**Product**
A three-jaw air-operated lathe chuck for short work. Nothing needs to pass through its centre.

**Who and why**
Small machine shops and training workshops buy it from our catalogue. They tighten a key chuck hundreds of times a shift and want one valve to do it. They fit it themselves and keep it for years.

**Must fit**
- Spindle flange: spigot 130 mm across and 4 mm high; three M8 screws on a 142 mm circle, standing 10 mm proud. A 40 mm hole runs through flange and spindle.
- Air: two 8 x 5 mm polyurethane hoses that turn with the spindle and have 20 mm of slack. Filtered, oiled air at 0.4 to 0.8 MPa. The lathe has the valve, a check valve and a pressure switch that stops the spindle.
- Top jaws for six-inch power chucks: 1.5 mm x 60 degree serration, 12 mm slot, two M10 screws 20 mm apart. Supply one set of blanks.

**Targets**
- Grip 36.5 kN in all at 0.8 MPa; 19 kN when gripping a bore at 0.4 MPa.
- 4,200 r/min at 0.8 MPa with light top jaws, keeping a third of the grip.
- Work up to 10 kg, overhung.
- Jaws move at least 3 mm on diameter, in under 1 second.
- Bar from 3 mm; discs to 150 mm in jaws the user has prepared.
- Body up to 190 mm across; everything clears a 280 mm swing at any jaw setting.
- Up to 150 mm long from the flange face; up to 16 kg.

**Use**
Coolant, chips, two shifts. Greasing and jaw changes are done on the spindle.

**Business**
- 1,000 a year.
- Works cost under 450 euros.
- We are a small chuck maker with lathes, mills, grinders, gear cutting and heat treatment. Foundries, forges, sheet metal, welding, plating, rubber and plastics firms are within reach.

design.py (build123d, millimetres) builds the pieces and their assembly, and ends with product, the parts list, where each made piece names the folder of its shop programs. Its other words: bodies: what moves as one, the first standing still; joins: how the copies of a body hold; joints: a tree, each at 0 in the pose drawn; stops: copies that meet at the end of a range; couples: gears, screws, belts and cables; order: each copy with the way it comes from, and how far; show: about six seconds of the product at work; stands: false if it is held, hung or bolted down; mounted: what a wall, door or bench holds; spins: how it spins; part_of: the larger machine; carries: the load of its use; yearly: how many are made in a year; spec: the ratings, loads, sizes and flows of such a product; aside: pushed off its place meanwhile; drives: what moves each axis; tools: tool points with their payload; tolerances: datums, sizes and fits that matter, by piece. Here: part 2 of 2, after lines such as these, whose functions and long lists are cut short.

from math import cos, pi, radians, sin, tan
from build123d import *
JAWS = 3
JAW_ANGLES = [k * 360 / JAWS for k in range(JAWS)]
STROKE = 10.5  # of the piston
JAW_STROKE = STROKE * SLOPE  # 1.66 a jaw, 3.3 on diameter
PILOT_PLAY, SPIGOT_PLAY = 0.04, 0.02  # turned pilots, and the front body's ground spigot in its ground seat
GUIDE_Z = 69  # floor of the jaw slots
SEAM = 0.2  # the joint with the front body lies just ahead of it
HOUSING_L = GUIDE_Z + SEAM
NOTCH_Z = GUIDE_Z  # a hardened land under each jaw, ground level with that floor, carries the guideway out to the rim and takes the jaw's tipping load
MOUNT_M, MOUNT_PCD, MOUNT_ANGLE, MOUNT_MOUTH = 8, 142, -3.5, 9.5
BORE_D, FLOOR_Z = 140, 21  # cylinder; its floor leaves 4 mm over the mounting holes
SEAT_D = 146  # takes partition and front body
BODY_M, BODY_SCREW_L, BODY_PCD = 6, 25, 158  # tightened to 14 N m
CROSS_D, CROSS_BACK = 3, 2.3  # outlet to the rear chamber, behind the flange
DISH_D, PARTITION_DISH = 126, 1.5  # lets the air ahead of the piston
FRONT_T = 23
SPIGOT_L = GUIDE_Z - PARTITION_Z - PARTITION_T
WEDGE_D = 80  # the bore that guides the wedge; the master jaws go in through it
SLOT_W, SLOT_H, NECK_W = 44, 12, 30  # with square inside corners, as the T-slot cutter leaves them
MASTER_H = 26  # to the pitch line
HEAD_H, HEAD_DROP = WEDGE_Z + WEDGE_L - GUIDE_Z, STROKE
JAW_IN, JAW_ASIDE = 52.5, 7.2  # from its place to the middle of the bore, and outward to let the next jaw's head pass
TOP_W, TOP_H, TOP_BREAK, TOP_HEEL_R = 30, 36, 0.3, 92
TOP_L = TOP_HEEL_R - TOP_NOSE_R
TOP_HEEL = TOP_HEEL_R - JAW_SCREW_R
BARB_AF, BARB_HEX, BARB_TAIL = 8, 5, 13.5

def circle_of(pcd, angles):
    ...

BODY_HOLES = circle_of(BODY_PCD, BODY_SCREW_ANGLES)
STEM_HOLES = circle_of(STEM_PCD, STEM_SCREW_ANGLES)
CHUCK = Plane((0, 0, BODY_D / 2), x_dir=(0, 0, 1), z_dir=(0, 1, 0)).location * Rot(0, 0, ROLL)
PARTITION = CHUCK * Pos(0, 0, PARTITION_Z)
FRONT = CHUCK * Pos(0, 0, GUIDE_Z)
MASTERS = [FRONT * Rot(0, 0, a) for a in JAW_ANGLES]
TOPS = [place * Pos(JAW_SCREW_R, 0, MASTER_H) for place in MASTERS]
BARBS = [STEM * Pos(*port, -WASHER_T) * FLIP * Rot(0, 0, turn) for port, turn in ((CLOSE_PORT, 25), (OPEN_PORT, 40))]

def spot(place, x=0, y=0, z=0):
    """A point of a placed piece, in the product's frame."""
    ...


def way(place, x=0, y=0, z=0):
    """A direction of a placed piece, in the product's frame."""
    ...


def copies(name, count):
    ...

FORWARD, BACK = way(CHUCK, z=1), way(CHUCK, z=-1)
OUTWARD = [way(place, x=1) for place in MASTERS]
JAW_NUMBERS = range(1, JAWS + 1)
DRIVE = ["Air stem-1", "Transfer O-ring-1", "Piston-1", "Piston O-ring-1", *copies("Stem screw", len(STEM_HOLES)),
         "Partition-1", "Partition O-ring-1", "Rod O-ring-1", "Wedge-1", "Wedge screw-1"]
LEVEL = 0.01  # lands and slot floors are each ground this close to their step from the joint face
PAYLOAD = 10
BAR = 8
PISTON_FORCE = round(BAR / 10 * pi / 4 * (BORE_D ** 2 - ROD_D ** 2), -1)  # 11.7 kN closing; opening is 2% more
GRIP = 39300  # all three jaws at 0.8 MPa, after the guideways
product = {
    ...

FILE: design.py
    # No electrics. The lathe's detented 5/2 valve sends air at 0.4 to 0.8 MPa to the standing half of a two-way rotary union at the spindle's tail.
    # From the union's turning half, two coiled 8 x 5 hoses run through the spindle and are clamped on the barbs: Hose barb-1 closes the jaws,
    # Hose barb-2 opens them. The hoses turn with spindle and chuck, so they don't twist, and their coils take up the stem's stroke.
    # The wedge doesn't lock itself: a check valve holds the air if the supply fails, and a pressure switch on whichever line grips stops the spindle
    # if that line leaks. A burst hose still loses the grip: the check valves that the chuck needs inside, and their vent, aren't designed yet.
    # Union, hoses, clamps, valves and switch are mounted on the lathe and are left out; the air ends at the barbs
    "drives": [{"joint": "piston", "by": ["Housing-1", "Piston-1"], "rated": PISTON_FORCE, "peak": PISTON_FORCE, "speed": 20}],
    "tools": [{"on": "Front body-1", "at": spot(FRONT, z=MASTER_H + TOP_H / 2), "payload_kg": PAYLOAD}],
    "order": [
        {"group": "housing", "steps": [
            {"put": ["Housing-1"]},
            {"put": ["Stem O-ring-1"], "from": BACK, "travel": 20},
            {"put": ["Dowel-1"], "from": FORWARD, "travel": 20}]},
        {"group": "partition", "steps": [
            {"put": ["Partition-1"]},
            {"put": ["Partition O-ring-1"], "from": BACK, "travel": 15},
            {"put": ["Rod O-ring-1"], "from": FORWARD, "travel": 15}]},
        {"group": "drive", "steps": [
            {"put": ["Air stem-1"]},
            {"put": ["Transfer O-ring-1"], "from": FORWARD, "travel": 10},
            {"put": ["Piston-1"], "from": FORWARD, "travel": 20},
            {"put": copies("Stem screw", len(STEM_HOLES)), "from": BACK, "travel": 45},
            {"put": ["Piston O-ring-1"], "from": BACK, "travel": 45},
            {"put": ["@partition"], "from": FORWARD, "travel": 30},
            {"put": ["Wedge-1"], "from": FORWARD, "travel": 15},
            {"put": ["Wedge screw-1"], "from": FORWARD, "travel": 45}]},
        {"put": ["Front body-1"]},
        {"put": copies("Grease nipple", JAWS), "from": FORWARD, "travel": 15},
        # One arm holds the drive back by its piston, clocked by the wedge's flats. The other lowers each jaw into the bore and slides it out until its
        # head stops there. The three are then set 5 mm inside their open place, and the wedge goes over their heads until the partition lands.
        {"put": ["@drive"], "from": BACK, "travel": 45},
        *[{"put": [f"Master jaw-{n}"], "path": [way(MASTERS[n - 1], x=-JAW_IN), way(CHUCK, z=2 * FRONT_T)],
           "aside": {**{copy: way(CHUCK, z=-HEAD_H - HEAD_DROP - 1) for copy in DRIVE},
                     **{f"Master jaw-{k}": way(MASTERS[k - 1], x=JAW_ASIDE) for k in range(1, n)}}} for n in JAW_NUMBERS],
        # With the chuck on its face the drive rests on the spigot, and the housing is lowered over it.
        {"put": ["@housing"], "from": BACK, "travel": 80},
        {"put": copies("Body screw", len(BODY_HOLES)), "from": FORWARD, "travel": 40},
        {"put": ["Front cover-1"], "from": FORWARD, "travel": 15},
        {"put": copies("Cover screw", JAWS), "from": FORWARD, "travel": 20},
        *[{"put": [f"T-nut-{n}"], "from": OUTWARD[n - 1], "travel": 50} for n in JAW_NUMBERS],
        {"put": copies("Top jaw", JAWS), "from": FORWARD, "travel": 15},
        {"put": copies("Jaw screw", 2 * JAWS), "from": FORWARD, "travel": 55},
        {"put": copies("Sealing washer", 2), "from": BACK, "travel": 10},
        {"put": copies("Hose barb", 2), "from": BACK, "travel": 15},
    ],
    "show": [{"move": {"piston": -STROKE}, "seconds": 1},
             {"move": {"spin": 720}, "seconds": 3},
             {"move": {"piston": 0}, "seconds": 1},
             {"move": {"piston": -STROKE}, "seconds": 0.6},
             {"move": {"piston": 0}, "seconds": 0.6}],
    "carries": [{"on": copies("Top jaw", JAWS), "newtons": 10 * PAYLOAD}],
    "tolerances": {
        "Housing": {"datums": [[-BODY_PCD / 2, SLOT_W / 2, HOUSING_L], [-SEAT_D / 2, 0, GUIDE_Z - SPIGOT_L / 2]],
                    "features": [{"at": [*p, NOTCH_Z], "place": LEVEL} for p in circle_of(BODY_PCD, JAW_ANGLES)]},
        "Front body": {"datums": [[-BODY_PCD / 2, SLOT_W / 2, SEAM], [-(SEAT_D - SPIGOT_PLAY) / 2, 0, -SPIGOT_L / 2]],
                       "features": [{"at": [*p, 0], "place": LEVEL} for p in circle_of((WEDGE_D + SEAT_D) / 2, JAW_ANGLES)]},
    },
    "spec": {
        "grams": 14000,
        "mates": [["Housing-1", f"PCD {MOUNT_PCD}"], ["Housing-1", f"M{MOUNT_M}"]],
        # Each jaw has a third of the piston's force.
        "work": [{"drive": "piston", "by": "fluid", "out": f"jaw {n}", "travel": round(JAW_STROKE, 2), "newtons": round(GRIP / JAWS),
                  "rated": round(PISTON_FORCE / JAWS)} for n in JAW_NUMBERS],
        "loads": [{"in": "Housing-1", "bar": BAR},
                  *[{"on": f"Top jaw-{n}", "newtons": round(GRIP / JAWS), "way": OUTWARD[n - 1], "at": spot(TOPS[n - 1], x=TOP_HEEL - TOP_L, z=TOP_H / 2)}
                    for n in JAW_NUMBERS]],
        "flows": [{"of": "air", "bar": BAR, "bore": CROSS_D, "in": spot(BARBS[0], z=BARB_HEX + BARB_TAIL - 1), "out": spot(PARTITION, x=BORE_D / 4, z=PARTITION_DISH / 2)},
                  {"of": "air", "bar": BAR, "bore": CROSS_D, "in": spot(BARBS[1], z=BARB_HEX + BARB_TAIL - 1), "out": spot(CHUCK, x=BORE_D / 4, z=FLOOR_Z - 1)}],
    },
}
